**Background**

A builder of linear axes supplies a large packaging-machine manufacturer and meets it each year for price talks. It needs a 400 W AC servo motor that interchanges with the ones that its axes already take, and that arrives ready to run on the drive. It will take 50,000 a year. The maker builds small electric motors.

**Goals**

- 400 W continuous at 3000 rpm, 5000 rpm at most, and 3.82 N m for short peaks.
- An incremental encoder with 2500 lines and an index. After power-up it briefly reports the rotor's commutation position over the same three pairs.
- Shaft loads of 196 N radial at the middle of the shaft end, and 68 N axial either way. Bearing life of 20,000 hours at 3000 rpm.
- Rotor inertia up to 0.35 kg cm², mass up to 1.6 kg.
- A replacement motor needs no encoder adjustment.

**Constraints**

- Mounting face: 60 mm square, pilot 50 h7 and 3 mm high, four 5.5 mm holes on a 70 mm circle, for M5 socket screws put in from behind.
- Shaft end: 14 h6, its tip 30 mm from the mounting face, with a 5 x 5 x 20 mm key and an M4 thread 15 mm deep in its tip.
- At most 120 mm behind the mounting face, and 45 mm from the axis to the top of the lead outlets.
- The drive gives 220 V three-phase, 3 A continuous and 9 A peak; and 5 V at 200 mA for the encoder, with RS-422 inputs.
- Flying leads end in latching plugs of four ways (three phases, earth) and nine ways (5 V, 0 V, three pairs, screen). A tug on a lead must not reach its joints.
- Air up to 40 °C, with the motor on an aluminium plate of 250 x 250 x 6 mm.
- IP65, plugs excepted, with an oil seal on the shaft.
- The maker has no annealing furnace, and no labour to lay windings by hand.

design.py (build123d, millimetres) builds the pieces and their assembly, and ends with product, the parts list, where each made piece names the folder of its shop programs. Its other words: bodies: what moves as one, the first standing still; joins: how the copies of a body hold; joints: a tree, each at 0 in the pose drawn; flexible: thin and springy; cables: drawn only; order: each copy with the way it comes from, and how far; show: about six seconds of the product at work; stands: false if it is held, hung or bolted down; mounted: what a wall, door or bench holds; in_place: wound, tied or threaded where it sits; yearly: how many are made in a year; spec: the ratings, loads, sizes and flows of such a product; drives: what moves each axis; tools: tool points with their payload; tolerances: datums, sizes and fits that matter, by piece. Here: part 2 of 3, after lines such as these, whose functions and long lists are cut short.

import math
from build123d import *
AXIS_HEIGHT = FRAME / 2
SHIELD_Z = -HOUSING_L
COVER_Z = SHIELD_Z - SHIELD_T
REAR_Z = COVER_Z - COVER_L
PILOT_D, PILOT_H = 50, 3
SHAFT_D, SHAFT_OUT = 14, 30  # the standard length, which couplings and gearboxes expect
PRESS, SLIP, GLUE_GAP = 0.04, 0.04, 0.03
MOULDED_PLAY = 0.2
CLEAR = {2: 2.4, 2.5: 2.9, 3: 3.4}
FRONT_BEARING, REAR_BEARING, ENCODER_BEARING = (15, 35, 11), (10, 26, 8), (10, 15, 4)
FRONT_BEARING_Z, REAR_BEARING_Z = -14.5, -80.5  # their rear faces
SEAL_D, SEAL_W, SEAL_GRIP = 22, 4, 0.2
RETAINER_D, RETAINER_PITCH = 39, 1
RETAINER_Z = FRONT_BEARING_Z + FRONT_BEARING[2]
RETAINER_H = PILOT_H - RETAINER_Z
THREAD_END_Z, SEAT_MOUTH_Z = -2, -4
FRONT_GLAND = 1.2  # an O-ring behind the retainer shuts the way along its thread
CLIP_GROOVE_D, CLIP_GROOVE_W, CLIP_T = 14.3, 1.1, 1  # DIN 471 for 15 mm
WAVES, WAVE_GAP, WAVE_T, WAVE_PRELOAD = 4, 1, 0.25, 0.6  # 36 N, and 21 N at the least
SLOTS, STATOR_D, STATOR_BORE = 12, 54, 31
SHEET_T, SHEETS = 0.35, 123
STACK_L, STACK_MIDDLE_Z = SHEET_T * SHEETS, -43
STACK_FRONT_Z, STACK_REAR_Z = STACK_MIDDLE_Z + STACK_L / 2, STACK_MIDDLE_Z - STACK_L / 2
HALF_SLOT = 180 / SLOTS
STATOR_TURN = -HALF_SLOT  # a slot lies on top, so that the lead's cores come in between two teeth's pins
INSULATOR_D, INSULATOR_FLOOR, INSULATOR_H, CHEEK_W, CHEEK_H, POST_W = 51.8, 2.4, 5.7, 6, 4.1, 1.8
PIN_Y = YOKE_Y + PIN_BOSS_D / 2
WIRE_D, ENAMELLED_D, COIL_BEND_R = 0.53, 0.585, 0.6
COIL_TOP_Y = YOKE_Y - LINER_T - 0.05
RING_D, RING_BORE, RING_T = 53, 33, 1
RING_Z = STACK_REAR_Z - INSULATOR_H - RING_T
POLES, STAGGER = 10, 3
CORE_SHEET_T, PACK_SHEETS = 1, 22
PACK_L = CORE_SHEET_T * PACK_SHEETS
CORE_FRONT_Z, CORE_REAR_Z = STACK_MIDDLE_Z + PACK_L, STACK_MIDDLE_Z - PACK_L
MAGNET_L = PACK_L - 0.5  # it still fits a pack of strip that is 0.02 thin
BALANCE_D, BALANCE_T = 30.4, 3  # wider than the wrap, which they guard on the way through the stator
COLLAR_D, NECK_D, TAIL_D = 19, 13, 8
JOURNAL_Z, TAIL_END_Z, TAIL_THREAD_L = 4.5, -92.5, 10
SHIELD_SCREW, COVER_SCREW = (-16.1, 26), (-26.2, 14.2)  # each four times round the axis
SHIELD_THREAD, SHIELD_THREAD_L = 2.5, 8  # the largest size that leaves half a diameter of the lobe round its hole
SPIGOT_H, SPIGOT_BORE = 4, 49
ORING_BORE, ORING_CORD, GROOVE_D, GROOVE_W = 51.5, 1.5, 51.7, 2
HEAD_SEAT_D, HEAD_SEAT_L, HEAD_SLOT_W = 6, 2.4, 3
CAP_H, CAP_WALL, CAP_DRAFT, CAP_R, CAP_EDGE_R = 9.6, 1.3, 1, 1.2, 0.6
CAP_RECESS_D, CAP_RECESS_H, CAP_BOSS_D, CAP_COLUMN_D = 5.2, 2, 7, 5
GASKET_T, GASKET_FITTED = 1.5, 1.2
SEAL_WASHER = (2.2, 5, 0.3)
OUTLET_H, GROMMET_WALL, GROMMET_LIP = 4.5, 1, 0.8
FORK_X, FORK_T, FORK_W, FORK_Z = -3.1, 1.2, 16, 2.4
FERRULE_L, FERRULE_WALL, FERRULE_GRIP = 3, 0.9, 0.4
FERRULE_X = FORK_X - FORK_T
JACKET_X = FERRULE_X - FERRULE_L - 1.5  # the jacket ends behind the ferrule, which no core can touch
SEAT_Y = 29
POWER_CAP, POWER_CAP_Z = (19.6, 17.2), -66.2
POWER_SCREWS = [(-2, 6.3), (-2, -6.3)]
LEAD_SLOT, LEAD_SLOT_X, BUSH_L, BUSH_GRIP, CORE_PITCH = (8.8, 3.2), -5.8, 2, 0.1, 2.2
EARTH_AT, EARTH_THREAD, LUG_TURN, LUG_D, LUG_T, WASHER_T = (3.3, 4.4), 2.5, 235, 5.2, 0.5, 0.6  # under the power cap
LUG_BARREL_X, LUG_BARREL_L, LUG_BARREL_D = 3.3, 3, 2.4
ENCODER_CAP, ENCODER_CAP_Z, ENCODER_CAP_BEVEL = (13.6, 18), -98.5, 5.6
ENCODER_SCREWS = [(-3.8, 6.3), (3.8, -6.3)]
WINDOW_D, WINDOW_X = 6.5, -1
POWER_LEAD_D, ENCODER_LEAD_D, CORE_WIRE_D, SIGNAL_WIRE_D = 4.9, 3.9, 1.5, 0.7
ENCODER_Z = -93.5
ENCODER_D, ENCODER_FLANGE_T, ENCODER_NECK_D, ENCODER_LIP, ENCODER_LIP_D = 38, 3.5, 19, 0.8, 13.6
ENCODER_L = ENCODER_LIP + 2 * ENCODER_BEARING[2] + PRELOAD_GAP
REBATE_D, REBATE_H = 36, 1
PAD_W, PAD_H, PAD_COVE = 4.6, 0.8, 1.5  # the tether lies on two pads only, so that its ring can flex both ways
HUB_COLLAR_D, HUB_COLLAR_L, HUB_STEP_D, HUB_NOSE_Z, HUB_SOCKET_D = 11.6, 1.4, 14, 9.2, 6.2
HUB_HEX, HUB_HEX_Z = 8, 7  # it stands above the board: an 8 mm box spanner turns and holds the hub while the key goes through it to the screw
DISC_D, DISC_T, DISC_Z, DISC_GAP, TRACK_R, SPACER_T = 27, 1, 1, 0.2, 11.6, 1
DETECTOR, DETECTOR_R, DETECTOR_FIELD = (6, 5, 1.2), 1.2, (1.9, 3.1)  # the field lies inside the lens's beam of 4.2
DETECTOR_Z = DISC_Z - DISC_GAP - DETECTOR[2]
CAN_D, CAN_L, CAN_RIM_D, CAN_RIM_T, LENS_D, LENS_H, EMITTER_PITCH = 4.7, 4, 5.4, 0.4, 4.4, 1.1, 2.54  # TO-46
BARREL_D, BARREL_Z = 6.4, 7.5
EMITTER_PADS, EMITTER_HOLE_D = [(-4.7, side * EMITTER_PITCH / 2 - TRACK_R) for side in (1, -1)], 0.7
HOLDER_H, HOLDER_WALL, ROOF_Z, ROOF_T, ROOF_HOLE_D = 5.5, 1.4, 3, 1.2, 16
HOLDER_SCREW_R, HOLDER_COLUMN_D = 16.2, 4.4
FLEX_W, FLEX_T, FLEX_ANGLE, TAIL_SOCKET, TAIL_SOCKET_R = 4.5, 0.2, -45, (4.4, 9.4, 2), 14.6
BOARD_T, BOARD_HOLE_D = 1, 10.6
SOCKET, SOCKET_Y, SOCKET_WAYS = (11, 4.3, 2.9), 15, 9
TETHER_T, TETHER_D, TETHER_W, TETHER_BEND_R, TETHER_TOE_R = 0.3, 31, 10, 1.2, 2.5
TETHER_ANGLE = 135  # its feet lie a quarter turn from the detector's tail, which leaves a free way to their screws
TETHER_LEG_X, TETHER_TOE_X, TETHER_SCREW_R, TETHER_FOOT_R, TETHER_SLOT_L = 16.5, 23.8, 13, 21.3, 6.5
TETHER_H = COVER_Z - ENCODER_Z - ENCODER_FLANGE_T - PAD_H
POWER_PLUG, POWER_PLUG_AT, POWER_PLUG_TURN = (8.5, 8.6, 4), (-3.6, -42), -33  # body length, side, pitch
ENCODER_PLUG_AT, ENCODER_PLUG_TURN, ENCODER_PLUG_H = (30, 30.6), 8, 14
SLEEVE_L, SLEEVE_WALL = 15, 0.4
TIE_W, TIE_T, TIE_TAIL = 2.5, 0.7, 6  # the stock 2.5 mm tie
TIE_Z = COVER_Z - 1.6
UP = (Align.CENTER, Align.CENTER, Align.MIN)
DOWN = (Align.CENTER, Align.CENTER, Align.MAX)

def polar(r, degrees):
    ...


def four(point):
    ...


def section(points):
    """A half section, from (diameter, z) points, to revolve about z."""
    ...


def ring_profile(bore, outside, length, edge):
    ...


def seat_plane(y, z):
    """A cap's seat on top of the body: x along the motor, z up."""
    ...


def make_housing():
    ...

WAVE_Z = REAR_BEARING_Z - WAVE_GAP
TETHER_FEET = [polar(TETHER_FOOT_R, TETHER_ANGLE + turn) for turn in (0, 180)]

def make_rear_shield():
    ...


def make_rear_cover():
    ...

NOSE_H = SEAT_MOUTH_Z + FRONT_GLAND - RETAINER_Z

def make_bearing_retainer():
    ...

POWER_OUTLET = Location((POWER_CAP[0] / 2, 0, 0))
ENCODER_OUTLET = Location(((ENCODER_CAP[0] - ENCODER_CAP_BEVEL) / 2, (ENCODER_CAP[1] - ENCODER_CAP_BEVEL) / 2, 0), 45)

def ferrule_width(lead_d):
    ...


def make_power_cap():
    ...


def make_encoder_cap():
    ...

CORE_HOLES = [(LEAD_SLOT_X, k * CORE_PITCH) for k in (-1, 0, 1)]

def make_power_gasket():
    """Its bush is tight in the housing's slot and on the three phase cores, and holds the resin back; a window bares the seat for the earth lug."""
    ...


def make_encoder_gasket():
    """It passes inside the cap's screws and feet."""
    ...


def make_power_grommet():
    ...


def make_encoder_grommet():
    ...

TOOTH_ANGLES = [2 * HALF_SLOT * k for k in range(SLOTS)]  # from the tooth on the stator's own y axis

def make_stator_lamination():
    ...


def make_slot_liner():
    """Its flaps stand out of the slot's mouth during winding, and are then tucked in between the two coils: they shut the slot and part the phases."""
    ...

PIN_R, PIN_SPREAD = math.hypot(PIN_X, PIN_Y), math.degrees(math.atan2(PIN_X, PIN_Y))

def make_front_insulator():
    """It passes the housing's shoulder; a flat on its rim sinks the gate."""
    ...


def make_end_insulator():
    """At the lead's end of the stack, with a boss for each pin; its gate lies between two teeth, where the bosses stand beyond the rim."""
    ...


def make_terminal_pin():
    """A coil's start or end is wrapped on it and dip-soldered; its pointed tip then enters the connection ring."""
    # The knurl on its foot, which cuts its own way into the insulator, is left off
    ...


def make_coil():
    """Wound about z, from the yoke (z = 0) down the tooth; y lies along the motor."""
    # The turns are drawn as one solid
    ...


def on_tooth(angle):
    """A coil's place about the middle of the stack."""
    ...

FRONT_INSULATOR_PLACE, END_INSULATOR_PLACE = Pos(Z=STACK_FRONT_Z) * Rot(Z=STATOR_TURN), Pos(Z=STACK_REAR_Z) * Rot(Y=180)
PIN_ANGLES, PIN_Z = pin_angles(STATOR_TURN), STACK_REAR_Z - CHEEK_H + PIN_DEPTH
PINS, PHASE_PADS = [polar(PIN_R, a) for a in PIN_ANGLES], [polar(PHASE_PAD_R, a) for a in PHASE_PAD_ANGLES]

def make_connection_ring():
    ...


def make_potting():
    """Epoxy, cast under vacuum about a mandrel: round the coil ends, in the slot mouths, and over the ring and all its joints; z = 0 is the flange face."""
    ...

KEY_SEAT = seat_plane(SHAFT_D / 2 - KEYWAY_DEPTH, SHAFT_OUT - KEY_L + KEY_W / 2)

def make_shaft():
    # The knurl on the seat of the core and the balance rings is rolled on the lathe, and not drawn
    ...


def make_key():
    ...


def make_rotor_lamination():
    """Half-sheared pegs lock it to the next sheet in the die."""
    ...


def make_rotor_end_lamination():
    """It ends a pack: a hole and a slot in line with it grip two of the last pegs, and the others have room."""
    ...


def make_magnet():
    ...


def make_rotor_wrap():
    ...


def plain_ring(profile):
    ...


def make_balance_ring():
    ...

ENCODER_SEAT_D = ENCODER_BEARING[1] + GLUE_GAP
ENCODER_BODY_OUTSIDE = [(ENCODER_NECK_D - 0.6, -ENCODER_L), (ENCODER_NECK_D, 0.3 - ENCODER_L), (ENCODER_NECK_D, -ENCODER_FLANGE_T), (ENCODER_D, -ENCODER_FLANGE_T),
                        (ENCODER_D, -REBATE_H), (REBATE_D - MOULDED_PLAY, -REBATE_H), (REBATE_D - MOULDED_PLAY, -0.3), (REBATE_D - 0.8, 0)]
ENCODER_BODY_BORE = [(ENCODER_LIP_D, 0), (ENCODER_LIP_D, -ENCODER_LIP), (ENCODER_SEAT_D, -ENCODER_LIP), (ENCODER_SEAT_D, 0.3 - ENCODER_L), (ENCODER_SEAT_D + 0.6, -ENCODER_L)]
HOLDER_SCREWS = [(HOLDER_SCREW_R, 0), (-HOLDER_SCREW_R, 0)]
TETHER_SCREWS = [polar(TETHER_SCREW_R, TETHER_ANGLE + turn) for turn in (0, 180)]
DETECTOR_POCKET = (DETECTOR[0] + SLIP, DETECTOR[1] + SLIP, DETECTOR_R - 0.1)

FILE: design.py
def make_encoder_body():
    with BuildPart() as part:
        revolve(section(ENCODER_BODY_OUTSIDE + ENCODER_BODY_BORE), Axis.Z)
        with BuildSketch(Plane.XY.offset(-ENCODER_FLANGE_T).rotated((0, 0, TETHER_ANGLE))) as pads:
            Circle(ENCODER_NECK_D / 2)
            Rectangle(ENCODER_D, PAD_W)
            fillet([v for v in pads.vertices() if abs(v.X) < ENCODER_NECK_D / 2 and abs(v.Y) > 1], PAD_COVE)
            Circle(TETHER_D / 2, mode=Mode.INTERSECT)
            Circle(ENCODER_SEAT_D / 2 + 1, mode=Mode.SUBTRACT)
        extrude(amount=-PAD_H)
        # The pocket sets the detector's radius, angle and gap to the disc
        with BuildSketch():
            with Locations((0, -TRACK_R)):
                RectangleRounded(*DETECTOR_POCKET)
        extrude(amount=DETECTOR_Z, mode=Mode.SUBTRACT)
        with Locations(*HOLDER_SCREWS, *TETHER_SCREWS):
            Cylinder(2 / 2, ENCODER_FLANGE_T + PAD_H, align=DOWN, mode=Mode.SUBTRACT)
    return part.part


HUB_D_SEAT, HUB_FRONT_Z, HUB_FLOOR_Z = ENCODER_BEARING[0] - GLUE_GAP, -ENCODER_L - HUB_COLLAR_L, ENCODER_Z - TAIL_END_Z
HUB_FRONT = [(HUB_D_SEAT - 0.4, HUB_FRONT_Z), (HUB_D_SEAT, HUB_FRONT_Z + 0.2), (HUB_D_SEAT, -ENCODER_LIP), (HUB_COLLAR_D, -ENCODER_LIP),
             (HUB_COLLAR_D, 0.2), (HUB_STEP_D, 0.2), (HUB_STEP_D, DISC_Z)]
HUB_HEX_D = 1.14 * HUB_HEX
HUB_NOSE = [(HUB_D_SEAT, DISC_Z), (HUB_D_SEAT, HUB_HEX_Z - 0.6), (HUB_HEX_D, HUB_HEX_Z - 0.1), (HUB_HEX_D, HUB_NOSE_Z - 0.4), (HUB_HEX - 0.2, HUB_NOSE_Z)]
HUB_SOCKET = [(HUB_SOCKET_D, HUB_NOSE_Z), (HUB_SOCKET_D, DISC_Z), (CLEAR[3], DISC_Z)]
HUB_BORE = [(CLEAR[3], HUB_FLOOR_Z), (TAIL_D, HUB_FLOOR_Z), (TAIL_D, HUB_FRONT_Z + 0.3), (TAIL_D + 0.6, HUB_FRONT_Z)]
HUB_COLLAR = ring_profile(ENCODER_BEARING[0], HUB_COLLAR_D, HUB_COLLAR_L, 0.1)
SPACER_BORE, PUSH_BORE = ENCODER_BEARING[0] + 0.1, HUB_D_SEAT - 0.1


def make_encoder_hub():
    with BuildPart() as part:
        revolve(section(HUB_FRONT + HUB_NOSE + HUB_SOCKET + HUB_BORE), Axis.Z)
        with BuildSketch(Plane.XY.offset(HUB_HEX_Z)):
            Circle(HUB_STEP_D / 2)
            RegularPolygon(HUB_HEX / 2, 6, major_radius=False, mode=Mode.SUBTRACT)
        extrude(amount=HUB_NOSE_Z - HUB_HEX_Z, mode=Mode.SUBTRACT)
    return part.part


def make_hub_collar():
    return plain_ring(HUB_COLLAR)


def make_disc_spacer():
    with BuildPart() as part:
        Cylinder(HUB_STEP_D / 2, SPACER_T, align=UP)
        Hole(SPACER_BORE / 2)
    return part.part


def make_code_disc():
    # The bore clears the hub, so that the track can be centred before the glue sets
    return plain_ring(ring_profile(ENCODER_BEARING[0] + 0.3, DISC_D, DISC_T, 0.1))


def make_push_ring():
    # Its teeth are drawn as one cone
    return plain_ring([(HUB_STEP_D, 0), (HUB_STEP_D, 0.25), (12, 0.25), (PUSH_BORE, 0.75), (PUSH_BORE, 0.5), (12, 0)])


HOLDER_OUTSIDE = [(ENCODER_D, 0.1 - REBATE_H), (ENCODER_D - 0.2, HOLDER_H)]


def make_emitter_holder():
    inner = ENCODER_D - 2 * HOLDER_WALL
    with BuildPart() as part:
        revolve(section([(REBATE_D, 0.1 - REBATE_H), *HOLDER_OUTSIDE, (inner, HOLDER_H), (inner, ROOF_Z + ROOF_T),
                         (ROOF_HOLE_D, ROOF_Z + ROOF_T), (ROOF_HOLE_D, ROOF_Z), (inner - 0.4, ROOF_Z), (inner - 0.3, 0), (REBATE_D, 0)]), Axis.Z)
        with Locations(*HOLDER_SCREWS):
            Cone(HOLDER_COLUMN_D / 2 - 0.05, HOLDER_COLUMN_D / 2, ROOF_Z, align=UP)
            with Locations((0, 0, ROOF_Z)):
                Cylinder(HOLDER_COLUMN_D / 2, HOLDER_H - ROOF_Z, align=UP)
            Cone(CLEAR[2] / 2, CLEAR[2] / 2 - 0.06, HOLDER_H, align=UP, mode=Mode.SUBTRACT)
        # The emitter's barrel stands up through the board; the doorway lets the detector's flexible tail out
        with Locations((0, -TRACK_R, ROOF_Z)):
            Cone(BARREL_D / 2 + 0.05, BARREL_D / 2 - 0.05, BARREL_Z - ROOF_Z, align=UP)
            Cylinder((CAN_D + SLIP) / 2, BARREL_Z - ROOF_Z, align=UP, mode=Mode.SUBTRACT)
        with Locations((0, 0, DISC_Z)), PolarLocations(ENCODER_D / 2, 1, FLEX_ANGLE):
            Box(6, FLEX_W + 1, 2.5, align=DOWN, mode=Mode.SUBTRACT)
    return part.part


def make_encoder_board():
    with BuildPart() as part:
        with BuildSketch():
            Circle(ENCODER_D / 2)
            Circle(BOARD_HOLE_D / 2, mode=Mode.SUBTRACT)
            with Locations(*HOLDER_SCREWS):
                Circle(2.2 / 2, mode=Mode.SUBTRACT)
            with Locations((0, -TRACK_R)):
                Circle((BARREL_D + MOULDED_PLAY) / 2, mode=Mode.SUBTRACT)
            with Locations(*EMITTER_PADS):
                Circle(EMITTER_HOLE_D / 2, mode=Mode.SUBTRACT)
        extrude(amount=BOARD_T)
    return part.part


def tether_outline(toe_x, foot_x):
    """The tether seen along the axis, or its flat blank."""
    with BuildSketch() as sketch:
        Circle(TETHER_D / 2)
        RectangleRounded(2 * toe_x, TETHER_W, TETHER_TOE_R)
        Circle(ENCODER_NECK_D / 2 + 0.1, mode=Mode.SUBTRACT)
        with Locations((0, TETHER_SCREW_R), (0, -TETHER_SCREW_R)):
            Circle(CLEAR[2] / 2, mode=Mode.SUBTRACT)
        with Locations((foot_x, 0), (-foot_x, 0)):
            SlotOverall(TETHER_SLOT_L, CLEAR[2.5], rotation=90, mode=Mode.SUBTRACT)
    return sketch.sketch


def make_tether():
    """Its ring lies on z = 0, and two legs step up to the slotted feet. The ring is held at two points only, a quarter turn from the legs, and is the spring."""
    x, t, h, end = TETHER_LEG_X, TETHER_T, TETHER_H, TETHER_TOE_X
    outline = tether_outline(TETHER_TOE_X, TETHER_FOOT_R)
    with BuildPart() as part:
        with BuildSketch(Plane.XZ) as sketch:
            Polygon((0, 0), (x + t, 0), (x + t, h - t), (end, h - t), (end, h), (x, h), (x, t), (0, t), align=None)
            for corners, radius in ((((x, t), (x + t, h - t)), TETHER_BEND_R), (((x + t, 0), (x, h)), TETHER_BEND_R + t)):
                fillet([v for v in sketch.vertices() if any(math.dist((v.X, v.Y), p) < 0.01 for p in corners)], radius)
            mirror(about=Plane.YZ)
        extrude(amount=TETHER_D / 2, both=True)
        extrude(outline, amount=h, mode=Mode.INTERSECT)
    return part.part


# ---------------------------------------------------------------- Bought pieces
def bearing_rings(bore, outside, width):
    """The inner ring with its raceway; the outer ring with the seals and the path of the balls."""
    # Balls, cage and seals are one solid with the outer ring
    split, edge = bore + 0.32 * (outside - bore), 0.3 if width > 5 else 0.1
    path, ball = bore + 0.46 * (outside - bore), 0.14 * (outside - bore)
    rings = []
    for profile, radius, mode in ((ring_profile(bore, split, width, edge), ball + 0.02, Mode.SUBTRACT), (ring_profile(split + 0.4, outside, width, edge), ball, Mode.ADD)):
        with BuildPart() as part:
            revolve(section(profile), Axis.Z)
            with Locations((0, 0, width / 2)):
                Torus(path / 2, radius, mode=mode)
        rings.append(part.part)
    return rings


def make_oil_seal():
    # DIN 3760 lip seal: case, web, and a lip that is tight on the journal and faces the oil or water outside
    outside = SEAL_D + SEAL_GRIP
    return plain_ring([(outside, SEAL_W), (outside, 0), (16, 0), (14.7, 2.6), (16.4, 3.5), (17.4, 3.5), (17.4, 1), (20.2, 1), (20.2, SEAL_W)])


def make_circlip():
    with BuildPart() as part:
        with BuildSketch():
            with Locations((0, 0.4)):
                Circle(CLIP_GROOVE_D / 2 + 1.8)
            with Locations((2, -8.7), (-2, -8.7)):
                Circle(1.6)
                Circle(0.85, mode=Mode.SUBTRACT)
            Circle(CLIP_GROOVE_D / 2, mode=Mode.SUBTRACT)
            Rectangle(1, 12, align=(Align.CENTER, Align.MAX), mode=Mode.SUBTRACT)
        extrude(amount=CLIP_T)
    return part.part


def make_wave_washer():
    """Drawn at its free height, which is more than its gap by the preload."""
    swing = (WAVE_GAP + WAVE_PRELOAD - WAVE_T) / 2
    rims = [Edge.make_spline([Vector(*polar(r, a), swing * (1 - math.cos(math.radians(WAVES * a)))) for a in range(0, 360, 15)], periodic=True) for r in (10.5, 12.8)]
    with BuildPart() as part:
        add(Solid.extrude(Face.make_surface_from_curves(*rims), (0, 0, WAVE_T)))
    return part.part


def o_ring(bore):
    with BuildPart() as part:
        Torus((bore + ORING_CORD) / 2, ORING_CORD / 2)
    return part.part


def washer(bore, outside, thickness):
    with BuildPart() as part:
        Cylinder(outside / 2, thickness, align=UP)
        Hole(bore / 2)
    return part.part


def make_spring_washer():
    # DIN 127, drawn pressed flat
    return washer(2.6, 5.1, WASHER_T)


def make_sealing_washer():
    return washer(*SEAL_WASHER)


def ferrule(lead_d):
    """As crimped: a hexagon, sunk into the jacket; it lies along x, behind the cap's fork."""
    with BuildPart() as part:
        with BuildSketch(Plane.YZ.offset(FERRULE_X) * Pos(0, OUTLET_H)) as sketch:
            RegularPolygon(ferrule_width(lead_d) / 2, 6, major_radius=False, rotation=30)
            fillet(sketch.vertices(), 1)
            Circle((lead_d - FERRULE_GRIP) / 2, mode=Mode.SUBTRACT)
        extrude(amount=-FERRULE_L)
    return part.part


def make_power_ferrule():
    return ferrule(POWER_LEAD_D)


def make_encoder_ferrule():
    return ferrule(ENCODER_LEAD_D)


def socket_screw(d, length):
    head, key = {2: (3.8, 1.5), 2.5: (4.5, 2), 3: (5.5, 2.5)}[d]
    with BuildPart() as part:
        revolve(section([(0, -length), (0.76 * d, -length), (d, 0.12 * d - length), (d, 0), (head, 0), (head, 0.9 * d), (head - d / 6, d), (0, d)]), Axis.Z)
        with BuildSketch(Plane.XY.offset(d)):
            RegularPolygon(key / 2, 6, major_radius=False)
        extrude(amount=-0.55 * d, mode=Mode.SUBTRACT)
    return part.part


def pan_screw(d, length, pointed=False):
    head, high = {2: (4, 1.6), 2.2: (4.2, 1.8), 2.5: (5, 2.1), 3: (5.6, 2.4)}[d]
    tip = [(0.4, -length), (d, 0.8 * d - length)] if pointed else [(0.76 * d, -length), (d, 0.12 * d - length)]
    with BuildPart() as part:
        revolve(section([(0, -length), *tip, (d, 0), (head, 0), (head, high), (0, high)]), Axis.Z)
        fillet(part.faces().sort_by(Axis.Z)[-1].edges(), 0.55 * high)
        with Locations((0, 0, high)), PolarLocations(0, 2, 0, 180):
            Box(0.5 * head, 0.12 * head, 0.55 * high, align=DOWN, mode=Mode.SUBTRACT)
    return part.part


def make_earth_lug():
    with BuildPart() as part:
        with BuildSketch():
            Circle(LUG_D / 2)
            Rectangle(LUG_BARREL_X + LUG_BARREL_L, 2, align=(Align.MIN, Align.CENTER))
            Circle(EARTH_THREAD / 2 + 0.1, mode=Mode.SUBTRACT)
        extrude(amount=LUG_T)
        with Locations(Plane.YZ.offset(LUG_BARREL_X) * Pos(0, LUG_BARREL_D / 2 + 0.1)):
            Cylinder(LUG_BARREL_D / 2, LUG_BARREL_L, align=UP)
            Cylinder(CORE_WIRE_D / 2, LUG_BARREL_L, align=UP, mode=Mode.SUBTRACT)
    return part.part


def make_emitter():
    """A point source of 0.15 at the focus of a 4.4 mm condenser lens, in a TO-46 can; its rim lies on z = 0, and it shines along -z."""
    with BuildPart() as part:
        Cylinder(CAN_RIM_D / 2, CAN_RIM_T, align=UP)
        Cylinder(CAN_D / 2, CAN_L, align=DOWN)
        with BuildSketch(Plane.XZ):
            with BuildLine():
                Polyline((0, -CAN_L - LENS_H), (0, -CAN_L), (LENS_D / 2, -CAN_L))
                TangentArc((0, -CAN_L - LENS_H), (LENS_D / 2, -CAN_L), tangent=(1, 0))
            make_face()
        revolve(axis=Axis.Z)
    return part.part


def make_detector():
    with BuildPart() as part:
        with BuildSketch():
            RectangleRounded(*DETECTOR[:2], DETECTOR_R)
        extrude(amount=DETECTOR[2] / 2)
        Box(*(size + 0.6 for size in DETECTOR_FIELD), DETECTOR[2], align=UP)
    return part.part


def make_tail_socket():
    """Its mouth looks along x."""
    with BuildPart() as part:
        Box(*TAIL_SOCKET, align=UP)
        with Locations((TAIL_SOCKET[0] / 2, 0, TAIL_SOCKET[2] / 2)):
            Box(2.5, FLEX_W + 0.1, FLEX_T + 0.2, align=(Align.MAX, Align.CENTER, Align.CENTER), mode=Mode.SUBTRACT)
    return part.part


def make_board_socket():
    """Its mouth looks along y; a rib in the mouth keys the plug."""
    with BuildPart() as part:
        Box(*SOCKET, align=UP)
        with Locations((0, SOCKET[1] / 2, 0.5)):
            Box(SOCKET[0] - 1.4, 3, SOCKET[2] - 1, align=(Align.CENTER, Align.MAX, Align.MIN), mode=Mode.SUBTRACT)
        with Locations((3.5, SOCKET[1] / 2, 0.5)):
            Box(0.6, 3, 0.4, align=(Align.CENTER, Align.MAX, Align.MIN))
    return part.part


BOARD_PLUG_OUT = 2


def make_board_plug():
    with BuildPart() as part:
        with Locations((0, 0, 0.5)):
            Box(SOCKET[0] - 1.4, 3, SOCKET[2] - 1, align=(Align.CENTER, Align.MAX, Align.MIN))
        with Locations((3.5, 0, 0.5)):
            Box(0.6, 3, 0.4, align=(Align.CENTER, Align.MAX, Align.MIN), mode=Mode.SUBTRACT)
        with Locations((0, 0, 0.2)):
            Box(SOCKET[0], BOARD_PLUG_OUT, SOCKET[2] - 0.4, align=(Align.CENTER, Align.MIN, Align.MIN))
    return part.part


def latch(start, root, end, height):
    """Side view of a plug's rocking latch above a face at z = 0: thumb pad, root, arm and hook."""
    with BuildSketch(Plane.XZ) as sketch:
        Polygon((root, 0), (root + 1.4, 0), (root + 1.4, height - 1), (end - 2, height - 1), (end - 2, height - 2.1), (end - 1.2, height - 2.1), (end, height - 0.6),
                (end, height), (start + 1.5, height), (start + 1.5, height + 0.6), (start, height + 0.6), (start, height - 1), (root, height - 1), align=None)
    return sketch.sketch


def make_power_plug():
    """2 x 2 ways; the cores enter at x = 0, and the latch is on the -y side."""
    length, side, pitch = POWER_PLUG
    catch = Pos(0, -side / 2) * Rot(X=90) * latch(2, 8, 14, 3)
    with BuildPart() as part:
        with BuildSketch(Plane.YZ):
            RectangleRounded(side, side, 0.4)
        extrude(amount=length)
        with BuildSketch(Plane.YZ.offset(length)) as silos:
            with GridLocations(pitch + 0.6, pitch + 0.6, 2, 2):
                Rectangle(3.4, 3.4)
            chamfer(silos.vertices().group_by(Axis.Y)[0], 0.7)
            with GridLocations(pitch + 0.6, pitch + 0.6, 2, 2):
                Rectangle(1.8, 1.8, mode=Mode.SUBTRACT)
        extrude(amount=8.5)
        with BuildSketch(Plane.YZ):
            with GridLocations(pitch, pitch, 2, 2):
                Rectangle(2.8, 2.8)
        extrude(amount=3, mode=Mode.SUBTRACT)
        extrude(catch, amount=1.8, both=True)
    return part.part


def make_encoder_plug():
    """3 x 3 ways in a two-screw back shell; the lead enters at x = 0, and the latch is on top."""
    half, clamp, side, pitch = ENCODER_PLUG_H / 2, 4.3, 10.6, 3.4
    catch = Pos(Z=side / 2) * latch(16.5, 19.5, 27, 2.6)
    with BuildPart() as part:
        with BuildSketch(Plane.XZ):
            Polygon((0, -clamp), (5.5, -clamp), (10, -half), (14, -half), (14, half), (10, half), (5.5, clamp), (0, clamp), align=None)
        extrude(amount=6.2, both=True)
        fillet(part.edges().filter_by(Axis.Y), 0.5)
        with BuildSketch(Plane.YZ.offset(14)):
            RectangleRounded(side, side, 0.4)
        extrude(amount=9)
        with BuildSketch(Plane.YZ.offset(23)):
            with GridLocations(pitch, pitch, 3, 3):
                RectangleRounded(2.9, 2.9, 0.6)
                Circle(0.8, mode=Mode.SUBTRACT)
        extrude(amount=7.5)
        extrude(catch, amount=1.6, both=True)
        with Locations(Plane.YZ):
            Cylinder(ENCODER_LEAD_D / 2, 4, align=UP, mode=Mode.SUBTRACT)
        # The shell's seam, the sunk panel on its clamp, the groove across its shoulder, and its two screws
        with Locations((2.8, 0, clamp)):
            Box(3.2, 3.4, 0.3, align=DOWN, mode=Mode.SUBTRACT)
        with Locations((12.2, 0, half)):
            Box(0.8, 8, 0.4, align=DOWN, mode=Mode.SUBTRACT)
        with Locations((7, 6.2, 0), (7, -6.2, 0)):
            Box(14, 0.6, 0.3, mode=Mode.SUBTRACT)
        with Locations((2.8, 3.9, clamp), (2.8, -3.9, clamp)):
            Cylinder(1.7, 1.2, align=DOWN, mode=Mode.SUBTRACT)
            with Locations((0, 0, -1.2)):
                Cylinder(1.4, 1, align=UP)
            with PolarLocations(0, 2, 0, 180):
                Box(1.7, 0.4, 0.8, align=DOWN, mode=Mode.SUBTRACT)
    return part.part


def make_sleeve():
    d = POWER_LEAD_D
    return plain_ring([(d, 0), (d + 2 * SLEEVE_WALL, 0), (d + 2 * SLEEVE_WALL, 8), (d, SLEEVE_L), (d - 0.8, SLEEVE_L), (d, 8)])


def make_cable_tie():
    """Drawn tight round the lead, which lies on z; its tail points along x, into the cover's notch."""
    with BuildPart() as part:
        with BuildSketch():
            Circle(POWER_LEAD_D / 2 + TIE_T)
            with Locations((0, POWER_LEAD_D / 2)):
                Rectangle(TIE_TAIL, TIE_T, align=Align.MIN)
            Circle(POWER_LEAD_D / 2, mode=Mode.SUBTRACT)
        extrude(amount=TIE_W / 2, both=True)
        with PolarLocations(POWER_LEAD_D / 2 + 1.3, 1, 225):
            Box(2, 2.2, 2.2)
    return part.part


# ---------------------------------------------------------------- Places
MOTOR = Pos(Z=AXIS_HEIGHT) * Plane.YZ.location


def on_axis(z, turn=0, x=0, y=0):
    return MOTOR * Pos(x, y, z) * Rot(Z=turn)


def from_rear(z, x=0, y=0):
    """A place on the motor whose own z points to the rear."""
    return on_axis(z, 0, x, y) * Rot(Y=180)


def point(place, *xyz):
    return [round(v, 2) for v in (place * Pos(*xyz)).position]


ENCODER = from_rear(ENCODER_Z)
BOARD = ENCODER * Pos(Z=HOLDER_H)
SOCKET_PLACE = BOARD * Pos(0, SOCKET_Y, BOARD_T)
EMITTER_PLACE = ENCODER * Pos(0, -TRACK_R, BARREL_Z)
TAIL_SOCKET_PLACE = BOARD * Rot(Z=FLEX_ANGLE) * Pos(TAIL_SOCKET_R, 0, BOARD_T)
POWER_SEAT = MOTOR * seat_plane(SEAT_Y, POWER_CAP_Z).location
ENCODER_SEAT = MOTOR * seat_plane(SEAT_Y, ENCODER_CAP_Z).location
POWER_CAP_PLACE, ENCODER_CAP_PLACE = POWER_SEAT * Pos(Z=GASKET_FITTED), ENCODER_SEAT * Pos(Z=GASKET_FITTED)
LUG_PLACE = POWER_SEAT * Location(EARTH_AT, LUG_TURN)
POWER_PLUG_PLACE = Location((*POWER_PLUG_AT, POWER_PLUG[1] / 2), POWER_PLUG_TURN)
ENCODER_PLUG_PLACE = Location((*ENCODER_PLUG_AT, ENCODER_PLUG_H / 2), ENCODER_PLUG_TURN)
SLEEVE_PLACE = Plane((-37, -27.5, 6.2), z_dir=(13.5, -5.3, -3)).location
UPPER_TIE, LOWER_TIE = (TIE_Z, -23.6, 56.8), (TIE_Z, -26.8, 5.4)
PACKS = [on_axis(STACK_MIDDLE_Z), from_rear(STACK_MIDDLE_Z)]  # each runs outward from the middle
POLE_PLACES = [pack * Rot(Z=STAGGER / 2 + 360 * k / POLES) for pack in PACKS for k in range(POLES)]

if __name__ == "__main__":
    stator_lamination, rotor_lamination = make_stator_lamination(), make_rotor_lamination()
    liner, coil, magnet, wrap, balance_ring = make_slot_liner(), make_coil(), make_magnet(), make_rotor_wrap(), make_balance_ring()
    pin, end_lamination, sealing_washer = make_terminal_pin(), make_rotor_end_lamination(), make_sealing_washer()
    front_inner, front_outer = bearing_rings(*FRONT_BEARING)
    rear_inner, rear_outer = bearing_rings(*REAR_BEARING)
    encoder_inner, encoder_outer = bearing_rings(*ENCODER_BEARING)
    spigot_ring, tie = o_ring(ORING_BORE), make_cable_tie()
    shield_screw, cover_screw, power_cap_screw, encoder_cap_screw = socket_screw(SHIELD_THREAD, 12), pan_screw(3, 25), pan_screw(2, 12), pan_screw(2.2, 16, True)
    board_screw, tether_screw, foot_screw = socket_screw(2, 10), socket_screw(2, 4), socket_screw(2.5, 5)
    encoder_bearings = [ENCODER * Pos(Z=z) for z in (-ENCODER_LIP - ENCODER_BEARING[2], -ENCODER_L)]
    assembly = Compound(children=[
        on_axis(0) * make_housing(),  # Housing-1
        *[on_axis(STACK_FRONT_Z - SHEET_T * (k + 1), STATOR_TURN) * stator_lamination for k in range(SHEETS)],  # Stator lamination
        *[on_axis(STACK_MIDDLE_Z, STATOR_TURN + a + HALF_SLOT) * liner for a in TOOTH_ANGLES],  # Slot liner
        MOTOR * FRONT_INSULATOR_PLACE * make_front_insulator(),  # Front insulator-1
        MOTOR * END_INSULATOR_PLACE * make_end_insulator(),  # End insulator-1
        *[from_rear(PIN_Z, x, y) * pin for x, y in PINS],  # Terminal pin
        *[on_axis(STACK_MIDDLE_Z, STATOR_TURN) * on_tooth(a) * coil for a in TOOTH_ANGLES],  # Coil
        on_axis(RING_Z) * make_connection_ring(),  # Connection ring-1
        on_axis(0) * make_potting(),  # Potting-1
        on_axis(0) * make_shaft(),  # Shaft-1
        MOTOR * KEY_SEAT.location * make_key(),  # Key-1
        *[pack * Pos(Z=CORE_SHEET_T * k) * rotor_lamination for pack in PACKS for k in range(PACK_SHEETS - 1)],  # Rotor lamination
        *[pack * Pos(Z=PACK_L - CORE_SHEET_T) * end_lamination for pack in PACKS],  # Rotor end lamination
        *[place * Pos(Z=(PACK_L - MAGNET_L) / 2) * magnet for place in POLE_PLACES],  # Magnet
        *[place * wrap for place in POLE_PLACES[::POLES]],  # Rotor wrap
        *[on_axis(z) * balance_ring for z in (CORE_FRONT_Z, CORE_REAR_Z - BALANCE_T)],  # Balance ring
        on_axis(FRONT_BEARING_Z) * front_inner,  # Front bearing inner-1
        on_axis(FRONT_BEARING_Z) * front_outer,  # Front bearing outer-1
        on_axis(RETAINER_Z) * make_circlip(),  # Circlip-1
        on_axis(REAR_BEARING_Z) * rear_inner,  # Rear bearing inner-1
        on_axis(REAR_BEARING_Z) * rear_outer,  # Rear bearing outer-1
        on_axis(SEAT_MOUTH_Z + FRONT_GLAND / 2) * o_ring(FRONT_BEARING[1]),  # Retainer O-ring-1
        on_axis(RETAINER_Z) * make_bearing_retainer(),  # Bearing retainer-1
        on_axis(PILOT_H - SEAL_W) * make_oil_seal(),  # Oil seal-1
        on_axis(SHIELD_Z) * make_rear_shield(),  # Rear shield-1
        on_axis(WAVE_Z - WAVE_PRELOAD / 2) * make_wave_washer(),  # Wave washer-1
        *[on_axis(z) * spigot_ring for z in (SHIELD_Z + SPIGOT_H / 2, COVER_Z - SPIGOT_H / 2)],  # O-ring
        *[from_rear(COVER_Z, x, y) * shield_screw for x, y in four(SHIELD_SCREW)],  # Shield screw
        LUG_PLACE * make_earth_lug(),  # Earth lug-1
        LUG_PLACE * Pos(Z=LUG_T) * make_spring_washer(),  # Spring washer-1
        LUG_PLACE * Pos(Z=LUG_T + WASHER_T) * pan_screw(EARTH_THREAD, 3),  # Earth screw-1
        ENCODER * make_encoder_body(),  # Encoder body-1
        *[place * encoder_inner for place in encoder_bearings],  # Encoder bearing inner
        *[place * encoder_outer for place in encoder_bearings],  # Encoder bearing outer
        ENCODER * make_encoder_hub(),  # Encoder hub-1
        ENCODER * Pos(Z=HUB_FRONT_Z) * make_hub_collar(),  # Hub collar-1
        ENCODER * Pos(Z=DISC_Z) * make_code_disc(),  # Code disc-1
        ENCODER * Pos(Z=DISC_Z + DISC_T) * make_disc_spacer(),  # Disc spacer-1
        ENCODER * Pos(Z=DISC_Z + DISC_T + SPACER_T) * make_push_ring(),  # Push ring-1
        ENCODER * Pos(Z=DISC_Z) * socket_screw(3, 10),  # Hub screw-1
        ENCODER * Pos(0, -TRACK_R, DETECTOR_Z) * make_detector(),  # Detector-1
        ENCODER * make_emitter_holder(),  # Emitter holder-1
        BOARD * make_encoder_board(),  # Encoder board-1
        EMITTER_PLACE * make_emitter(),  # Emitter-1
        TAIL_SOCKET_PLACE * make_tail_socket(),  # Tail socket-1
        SOCKET_PLACE * make_board_socket(),  # Board socket-1
        SOCKET_PLACE * Pos(0, SOCKET[1] / 2) * make_board_plug(),  # Board plug-1
        *[BOARD * Pos(x, y, BOARD_T) * board_screw for x, y in HOLDER_SCREWS],  # Board screw
        on_axis(COVER_Z - TETHER_H, TETHER_ANGLE) * make_tether(),  # Tether-1
        *[on_axis(COVER_Z - TETHER_H + TETHER_T, 0, -x, y) * tether_screw for x, y in TETHER_SCREWS],  # Tether screw
        *[from_rear(COVER_Z - TETHER_T, x, y) * foot_screw for x, y in TETHER_FEET],  # Foot screw
        on_axis(COVER_Z) * make_rear_cover(),  # Rear cover-1
        *[from_rear(REAR_Z + HEAD_SEAT_L, x, y) * cover_screw for x, y in four(COVER_SCREW)],  # Cover screw
        POWER_SEAT * make_power_gasket(),  # Power gasket-1
        POWER_CAP_PLACE * POWER_OUTLET * make_power_grommet(),  # Power grommet-1
        POWER_CAP_PLACE * POWER_OUTLET * make_power_ferrule(),  # Power ferrule-1
        POWER_CAP_PLACE * make_power_cap(),  # Power cap-1
        *[POWER_CAP_PLACE * Pos(x, y, CAP_H - CAP_RECESS_H) * sealing_washer for x, y in POWER_SCREWS],  # Sealing washer
        *[POWER_CAP_PLACE * Pos(x, y, CAP_H - CAP_RECESS_H + SEAL_WASHER[2]) * power_cap_screw for x, y in POWER_SCREWS],  # Power cap screw
        ENCODER_SEAT * make_encoder_gasket(),  # Encoder gasket-1
        ENCODER_CAP_PLACE * ENCODER_OUTLET * make_encoder_grommet(),  # Encoder grommet-1
        ENCODER_CAP_PLACE * ENCODER_OUTLET * make_encoder_ferrule(),  # Encoder ferrule-1
        ENCODER_CAP_PLACE * make_encoder_cap(),  # Encoder cap-1

        *[ENCODER_CAP_PLACE * Pos(x, y, CAP_H - CAP_RECESS_H) * encoder_cap_screw for x, y in ENCODER_SCREWS],  # Encoder cap screw
        POWER_PLUG_PLACE * make_power_plug(),  # Power plug-1
        ENCODER_PLUG_PLACE * make_encoder_plug(),  # Encoder plug-1
        SLEEVE_PLACE * make_sleeve(),  # Sleeve-1
        Pos(UPPER_TIE) * Plane.YZ.location * tie,  # Cable tie-1
        Pos(LOWER_TIE) * Plane.YZ.location * Rot(Z=90) * tie,  # Cable tie-2
    ])


# ---------------------------------------------------------------- Product
def copies(name, count):
    return [f"{name}-{k + 1}" for k in range(count)]


def way(place, *xyz):
    return [b - a for a, b in zip(point(place, 0, 0, 0), point(place, *xyz))]


def cable(d, finish, points, start=None, end=None):
    """A cable through points; between its ends it heads along the mean of the two chords."""
    chords = [(Vector(b) - Vector(a)).normalized() for a, b in zip(points, points[1:])]
    ways = [Vector(start) if start else chords[0], *(a + b for a, b in zip(chords, chords[1:])), Vector(end) if end else chords[-1]]
    return {"d": d, "finish": finish, "through": [["frame", list(p), [round(v, 3) for v in w.normalized()]] for p, w in zip(points, ways)]}


def power_cables():
    outlet = POWER_CAP_PLACE * POWER_OUTLET * Pos(Z=OUTLET_H)
    jacket = [point(outlet, JACKET_X, 0, 0), point(outlet, FORK_X, 0, 0), point(outlet, 1, 0, 0), (-50.5, -2.6, 64.9), (-48.3, -9, 64.2), (-50.2, -17, 62.2), (-55.8, -22.7, 59), (-63, -24.2, 57.3),
              (-73, -24, 57.2), UPPER_TIE, (-98, -24, 54.8), (-107.6, -24.6, 50), (-114, -25, 41.4), (-116.7, -25.5, 27.6), (-115.3, -26, 14.6),
              (-109.8, -26.7, 7), (-100.6, -26.9, 4.4), LOWER_TIE, (-64, -26.3, 6.3), (-46, -26.2, 6.8), point(SLEEVE_PLACE, 0, 0, 0), point(SLEEVE_PLACE, 0, 0, 8)]
    cables = [cable(POWER_LEAD_D, "black rubber", jacket, end=way(SLEEVE_PLACE, 0, 0, 1))]
    # The four cores run from the plug to the ring and the lug: colour, place in the jacket's end, and way in the plug
    cores = [("red plastic", (-1.1, 0), 1, -1), ("white plastic", (0, 1.1), 1, 1), ("black plastic", (1.1, 0), -1, -1), ("green plastic", (0, -1.1), -1, 1)]
    for k, (finish, (y, z), side, rise) in enumerate(cores):
        half = POWER_PLUG[2] / 2
        start = Vector(point(SLEEVE_PLACE, 0, 0, SLEEVE_L)) + Vector(0.3 * side, 0.7 * side, 0.8 * rise)
        loose = [point(POWER_PLUG_PLACE, 3, half * side, half * rise), point(POWER_PLUG_PLACE, -9, 0.8 * side - 1.2, rise - 1.2), list(start)]
        # Along the lead the cores are drawn on its middle line
        run = [*loose, *jacket[:1:-1], point(outlet, FORK_X, y, z), point(outlet, JACKET_X, y, z)]
        if k < 3:
            (x, across), behind = CORE_HOLES[k], on_axis(POWER_CAP_Z + LEAD_SLOT_X)
            run += [point(outlet, JACKET_X - 3, (y + across) / 2, z), point(POWER_SEAT, x, across, GASKET_T), point(POWER_SEAT, x, across, -BUSH_L),
                    point(behind, across, PIN_Y - 1, 0), point(behind, *PHASE_PADS[k], 0)]
            cables.append(cable(CORE_WIRE_D, finish, run, way(POWER_PLUG_PLACE, -1, 0, 0)))
            cables.append(cable(0.9, "tin", [run[-1], point(on_axis(RING_Z + RING_T), *PHASE_PADS[k], 0)]))
        else:
            # The earth core lies in a loop, and is the last to go taut
            run += [point(POWER_SEAT, *p) for p in ((-2, 1, 3.6), (-3.6, -0.4, 2.4), (-2.2, -2.4, 1.5))]
            run.append(point(LUG_PLACE, LUG_BARREL_X + LUG_BARREL_L, 0, LUG_BARREL_D / 2 + 0.1))
            cables.append(cable(CORE_WIRE_D, finish, run, way(POWER_PLUG_PLACE, -1, 0, 0), way(LUG_PLACE, -1, 0, 0)))
    wrap = STACK_REAR_Z - (CHEEK_H + INSULATOR_H) / 2
    return cables + [cable(WIRE_D, "copper", [point(MOTOR, *polar(r, a), wrap) for r in (COIL_TOP_Y - 0.5, PIN_R)]) for a in PIN_ANGLES]


def encoder_cables():
    outlet = ENCODER_CAP_PLACE * ENCODER_OUTLET * Pos(Z=OUTLET_H)
    jacket = [point(outlet, JACKET_X, 0, 0), point(outlet, FORK_X, 0, 0), point(outlet, 1, 0, 0), (-88.8, 13.2, 65.6), (-90.4, 20.2, 65.2), (-99, 23.8, 60.6), (-110, 25.5, 47), (-112, 26, 25), (-104, 26, 8),
              (-88, 26, 4), (-50, 28, 3), (-20, 32, 3), (0, 33, 4.5), point(ENCODER_PLUG_PLACE, -8, 0.6, 0), point(ENCODER_PLUG_PLACE, 4, 0, 0)]
    cables = [cable(ENCODER_LEAD_D, "black rubber", jacket, end=way(ENCODER_PLUG_PLACE, 1, 0, 0))]
    for k in range(SOCKET_WAYS):
        across, layer = k - SOCKET_WAYS // 2, k % 2 - 0.5
        run = [point(outlet, JACKET_X, 0.3 * across, 0.7 * layer), point(outlet, JACKET_X - 2.2 - 0.7 * layer, 0.35 * across - 0.6, -2.6),
               point(ENCODER_SEAT, WINDOW_X - 1.4 - 0.7 * layer, 0.45 * across - 0.4, 0), point(ENCODER_SEAT, WINDOW_X - 1.2 - 0.7 * layer, 0.5 * across, -3),
               point(SOCKET_PLACE, -across, SOCKET[1] / 2 + BOARD_PLUG_OUT, SOCKET[2] / 2)]
        cables.append(cable(SIGNAL_WIRE_D, "grey plastic", run, way(outlet, -1, 0, 0), (0, 0, -1)))
    # The emitter's two leads are bent over into the board
    for x, y in EMITTER_PADS:
        lead = [point(ENCODER, *p) for p in ((0, y, BARREL_Z + CAN_RIM_T), (x / 2, y, BARREL_Z + 1.7), (x, y, HOLDER_H + BOARD_T))]
        cables.append(cable(0.45, "tin", lead, REAR, FRONT))
    # The detector's tail runs under the disc, out of the holder's doorway, and round the board's edge into its socket
    rim, mouth = ENCODER_D / 2, HOLDER_H + BOARD_T + TAIL_SOCKET[2] / 2
    flex = [(DETECTOR[0] / 2, -TRACK_R, FLEX_T), *[(*polar(r, FLEX_ANGLE), z) for r, z in
            ((rim - 4, FLEX_T + 0.2), (rim, FLEX_T + 0.2), (rim + 1.8, 2.4), (rim + 1.8, mouth - 2), (rim - 0.5, mouth), (TAIL_SOCKET_R + 0.5, mouth))]]
    return cables + [cable(FLEX_T, "amber plastic", [point(ENCODER, *p) for p in flex])]


def retainer_thread(start_z, end_z, male):
    return {"male": male, "d": RETAINER_D, "pitch": RETAINER_PITCH, "from": [0, 0, start_z], "to": [0, 0, end_z]}


def steps(names, direction, travel):
    return [{"put": [name], "from": direction, "travel": travel} for name in names]


def put(names, direction, travel):
    return {"put": names, "from": direction, "travel": travel}


FRONT, REAR, ABOVE = [1, 0, 0], [-1, 0, 0], [0, 0, 1]
STATOR_SHEETS, MAGNETS, COILS, TERMINALS = copies("Stator lamination", SHEETS), copies("Magnet", 2 * POLES), copies("Coil", SLOTS), copies("Terminal pin", 2 * SLOTS)
FRONT_PACK, REAR_PACK = ([*copies("Rotor lamination", (k + 1) * (PACK_SHEETS - 1))[1 - PACK_SHEETS:], f"Rotor end lamination-{k + 1}"] for k in (0, 1))
ROTOR_SHEETS = FRONT_PACK + REAR_PACK

product = {
    "name": "AC servo motor, 60 mm flange, 400 W",
    "yearly": 50000,
    "pieces": {
        # The flange face and the pilot's rim are masked, and stay bright metal
        "Housing": {"folder": "housing", "material": "aluminium A380", "finish": "black paint", "inside": "aluminium",
                    "threads": [retainer_thread(PILOT_H, THREAD_END_Z, male=False)]},
        "Rear shield": {"folder": "rear_shield", "material": "aluminium A380", "finish": "black paint"},
        "Rear cover": {"folder": "rear_cover", "material": "PA6-GF30 V0", "finish": "black plastic"},
        "Bearing retainer": {"folder": "bearing_retainer", "material": "free-cutting steel 11SMnPb30", "finish": "zinc steel",
                             "threads": [retainer_thread(NOSE_H, RETAINER_H, male=True)]},
        "Shaft": {"folder": "shaft", "material": "steel C45", "finish": "steel"},
        # The stator's strip (EN 10106) is bought fully annealed and with its C5 insulating coat
        "Stator lamination": {"folder": "stator_lamination", "material": "electrical steel M270-35A", "finish": "steel"},
        "Rotor lamination": {"folder": "rotor_lamination", "material": "steel DC01", "finish": "steel"},
        "Rotor end lamination": {"folder": "rotor_end_lamination", "material": "steel DC01", "finish": "steel"},
        "Front insulator": {"folder": "front_insulator", "material": "PPS-GF40", "finish": "black plastic"},
        "End insulator": {"folder": "end_insulator", "material": "PPS-GF40", "finish": "black plastic"},
        "Connection ring": {"folder": "connection_ring", "material": "FR4", "finish": "green plastic"},
        "Balance ring": {"folder": "balance_ring", "material": "aluminium 6061-T6", "finish": "aluminium"},
        "Encoder body": {"folder": "encoder_body", "material": "aluminium 6061-T6", "finish": "aluminium"},
        "Encoder hub": {"folder": "encoder_hub", "material": "stainless steel 303", "finish": "stainless steel"},
        "Hub collar": {"folder": "hub_collar", "material": "brass C360", "finish": "brass"},
        "Disc spacer": {"folder": "disc_spacer", "material": "aluminium 5052-H32", "finish": "aluminium"},
        "Emitter holder": {"folder": "emitter_holder", "material": "PPS-GF40", "finish": "black plastic"},
        "Encoder board": {"folder": "encoder_board", "material": "FR4", "finish": "green plastic"},
        "Tether": {"folder": "tether", "material": "stainless spring steel 301", "finish": "stainless steel"},
        "Power cap": {"folder": "power_cap", "material": "PA6-GF30 V0", "finish": "black plastic"},
        "Encoder cap": {"folder": "encoder_cap", "material": "PA6-GF30 V0", "finish": "black plastic"},
        "Power gasket": {"folder": "power_gasket", "material": "rubber NBR", "finish": "black rubber"},
        "Encoder gasket": {"folder": "encoder_gasket", "material": "rubber NBR", "finish": "black rubber"},
        "Power grommet": {"folder": "power_grommet", "material": "rubber NBR", "finish": "black rubber"},
        "Encoder grommet": {"folder": "encoder_grommet", "material": "rubber NBR", "finish": "black rubber"},
        # Wire and slot paper come on the roll; the paper is folded into the slots, and a needle lays the wire round each tooth
        "Coil": {"bought": "enamelled copper wire 0.53 mm, grade 2, class H, 50 turns", "material": "copper", "finish": "copper", "grams": 11.4},
        "Slot liner": {"bought": "polyester slot paper 0.2 mm, class F", "material": "PET", "finish": "white plastic", "grams": 0.5},
        "Terminal pin": {"bought": "knurled winding pin 0.6 x 5, tinned bronze", "material": "phosphor bronze", "finish": "tin", "grams": 0.012},
        "Magnet": {"bought": "sintered NdFeB N48SH loaf magnet 8 x 3 x 21.5, nickel plated", "material": "steel", "finish": "nickel", "grams": 3.4},
        "Rotor wrap": {"bought": "resin-bound glass banding tape 0.15 x 22", "material": "glass fabric", "finish": "#d9cfa3 plastic", "grams": 0.5},
        "Potting": {"bought": "two-part epoxy resin for vacuum potting, class F", "material": "epoxy resin", "finish": "clear", "grams": 32},
        "Key": {"bought": "parallel key DIN 6885 5 x 5 x 20, one round end", "material": "steel C45", "finish": "steel", "grams": 3.8},
        "Circlip": {"bought": "circlip DIN 471 15 x 1", "material": "spring steel", "finish": "blackened steel", "grams": 0.7, "flexible": True},
        # Both motor bearings are sealed, with C3 play
        "Front bearing inner": {"bought": "BEARING 6202", "grams": 12},
        "Front bearing outer": {"bought": "BEARING 6202", "grams": 33},
        "Rear bearing inner": {"bought": "BEARING 6000", "grams": 5},
        "Rear bearing outer": {"bought": "BEARING 6000", "grams": 14},
        "Encoder bearing inner": {"bought": "ball bearing 6700ZZ 10 x 15 x 4", "material": "bearing steel 100Cr6", "finish": "steel", "grams": 0.7},
        "Encoder bearing outer": {"bought": "ball bearing 6700ZZ 10 x 15 x 4", "material": "bearing steel 100Cr6", "finish": "steel", "grams": 1.2},
        "Oil seal": {"bought": "radial shaft seal 15 x 22 x 4 NBR", "material": "rubber NBR", "finish": "black rubber", "grams": 2},
        "Wave washer": {"bought": "wave spring washer 21 x 25.6 x 0.25, four waves, 1.6 high, for a 26 mm bearing", "material": "spring steel", "finish": "blackened steel", "grams": 0.4, "flexible": True},
        "O-ring": {"bought": "ORING 51.5x1.5"},
        "Retainer O-ring": {"bought": "ORING 35x1.5"},
        "Code disc": {"bought": "glass code disc 27 mm, 2500 lines, index and 10-pole commutation tracks", "material": "glass", "finish": "clear", "grams": 1.2},
        "Push ring": {"bought": "push-on retaining ring for a 10 mm shaft", "material": "spring steel", "finish": "stainless steel", "grams": 0.15, "flexible": True},
        "Emitter": {"bought": "collimated point-source infrared LED for encoders, 850 nm 20 mA, TO-46 with condenser lens, beam 4.2 mm within 1 degree, 125 C", "material": "glass", "finish": "clear", "grams": 0.3},
        "Detector": {"bought": "phased-array photodetector 5 V, ABZ and UVW outputs, 120 C, on a carrier with flexible tail", "material": "FR4", "finish": "gold", "grams": 0.1},
        "Tail socket": {"bought": "locking flat-cable socket, 8 ways, 0.5 mm pitch, 125 C", "material": "PPS-GF40", "finish": "white plastic", "grams": 0.1},
        "Board socket": {"bought": "wire-to-board socket, 9 ways, 1.0 mm pitch, side entry, 125 C", "material": "PA6", "finish": "white plastic", "grams": 0.2},
        "Board plug": {"bought": "wire-to-board plug, 9 ways, 1.0 mm pitch, 125 C", "material": "PA6", "finish": "white plastic", "grams": 0.1},
        "Earth lug": {"bought": "ring terminal M2.5 for 0.5 mm2", "material": "copper", "finish": "tin", "grams": 0.2},
        "Power ferrule": {"bought": "hexagon crimp ferrule for 4.9 mm cable, 3 long", "material": "brass C260", "finish": "brass", "grams": 0.5},
        "Encoder ferrule": {"bought": "hexagon crimp ferrule for 3.9 mm cable, 3 long", "material": "brass C260", "finish": "brass", "grams": 0.4},
        "Power plug": {"bought": "latching plug 2 x 2 ways, 600 V 9 A, with crimp contacts", "material": "PA6", "finish": "black plastic", "grams": 2},
        "Encoder plug": {"bought": "latching plug 3 x 3 ways with crimp contacts and back shell", "material": "PA6", "finish": "black plastic", "grams": 6},
        "Sleeve": {"bought": "heat-shrink sleeve 6.4 x 15", "material": "rubber", "finish": "black rubber", "grams": 0.2},
        "Cable tie": {"bought": "cable tie 2.5 mm, cut short", "material": "PA6", "finish": "white plastic", "grams": 0.1},
        # The machine screws and the retainer's thread go in with medium threadlocker, which isn't listed as a join
        "Shield screw": {"bought": "ISO4762 M2.5x12", "finish": "blackened steel"},
        "Cover screw": {"bought": "ISO7045 M3x25", "finish": "blackened steel"},
        "Power cap screw": {"bought": "ISO7045 M2x12", "finish": "blackened steel"},
        "Encoder cap screw": {"bought": "TAPPING 2.2x16", "finish": "blackened steel"},
        "Sealing washer": {"bought": "NYLON M2", "finish": "black plastic"},
        "Earth screw": {"bought": "ISO7045 M2.5x3"},
        "Spring washer": {"bought": "spring lock washer DIN 127 M2.5", "material": "spring steel", "finish": "zinc steel", "grams": 0.06},
        "Hub screw": {"bought": "ISO4762 M3x10"},  # it clamps the hub, whose seat holds 0.7 N m against 0.04 N m in a reversal
        "Board screw": {"bought": "ISO4762 M2x10"},
        "Tether screw": {"bought": "ISO4762 M2x4"},
        "Foot screw": {"bought": "ISO4762 M2.5x5"},
    },
    "bodies": {
        "frame": ["Housing-1"],
        "rotor": ["Shaft-1", "Key-1", "Circlip-1", *ROTOR_SHEETS, *MAGNETS, *copies("Rotor wrap", 2), *copies("Balance ring", 2), "Front bearing inner-1", "Rear bearing inner-1",
                  "Encoder hub-1", "Hub collar-1", "Hub screw-1", "Code disc-1", "Disc spacer-1", "Push ring-1", *copies("Encoder bearing inner", 2)],
    },
    "joins": [
        *[[a, b, "weld"] for a, b in zip(STATOR_SHEETS, STATOR_SHEETS[1:])],
        *[[sheet, "Housing-1", "press"] for sheet in STATOR_SHEETS],  # shrunk in, with the housing at 150 C
        *[[pin, "End insulator-1", "press"] for pin in TERMINALS],
        *[[pin, "Connection ring-1", "solder"] for pin in TERMINALS],
        ["Potting-1", "Housing-1", "glue"],
        ["Connection ring-1", "Potting-1", "glue"],
        # The die clinches each sheet of a pack to the next by its pegs
        *[[a, b, "crimp"] for pack in (FRONT_PACK, REAR_PACK) for a, b in zip(pack, pack[1:])],
        *[[sheet, "Shaft-1", "press"] for sheet in ROTOR_SHEETS],
        *[[ring, "Shaft-1", "press"] for ring in copies("Balance ring", 2)],
        *[[name, ROTOR_SHEETS[PACK_SHEETS // 2 + k // POLES * PACK_SHEETS], "glue"] for k, name in enumerate(MAGNETS)],
        *[[f"Rotor wrap-{k // POLES + 1}", name, "glue"] for k, name in enumerate(MAGNETS)],
        ["Key-1", "Shaft-1", "press"],  # tight between the keyway's flanks, not all round
        ["Front bearing inner-1", "Shaft-1", "press"],
        ["Rear bearing inner-1", "Shaft-1", "press"],
        ["Oil seal-1", "Bearing retainer-1", "press"],
        *[[ring, "Encoder body-1", "glue"] for ring in copies("Encoder bearing outer", 2)],
        *[[ring, "Encoder hub-1", "glue"] for ring in (*copies("Encoder bearing inner", 2), "Hub collar-1")],
        ["Disc spacer-1", "Code disc-1", "glue"],
        ["Disc spacer-1", "Encoder hub-1", "glue"],
        ["Push ring-1", "Encoder hub-1", "press"],
        ["Detector-1", "Encoder body-1", "glue"],
        ["Emitter-1", "Emitter holder-1", "glue"],
        ["Tail socket-1", "Encoder board-1", "solder"],
        ["Board socket-1", "Encoder board-1", "solder"],
        ["Board plug-1", "Board socket-1", "press"],  # the pair's own friction lock
    ],
    "joints": [{"name": "shaft", "type": "hinge", "on": "frame", "moves": "rotor", "at": [0, 0, AXIS_HEIGHT], "axis": [1, 0, 0]}],
    # 1.27 N m at 2.6 A and 3000 rpm (400 W) with the magnets at 110 C, 3.82 N m at 7.8 A from cold; 5000 rpm at most; 1.75 ohms a phase
    # It then loses 65 W: on a 250 x 250 x 6 plate in air of 40 C the housing reaches 95 C and the encoder 105 C, whose parts are good for 120 C and more
    "drives": [{"joint": "shaft", "by": ["Coil-1", "Magnet-1"], "rated": 1.27, "peak": 3.82, "speed": 30000, "brake": False}],
    "tools": [{"on": "Shaft-1", "at": [SHAFT_OUT / 2, 0, AXIS_HEIGHT], "payload_kg": 20}],
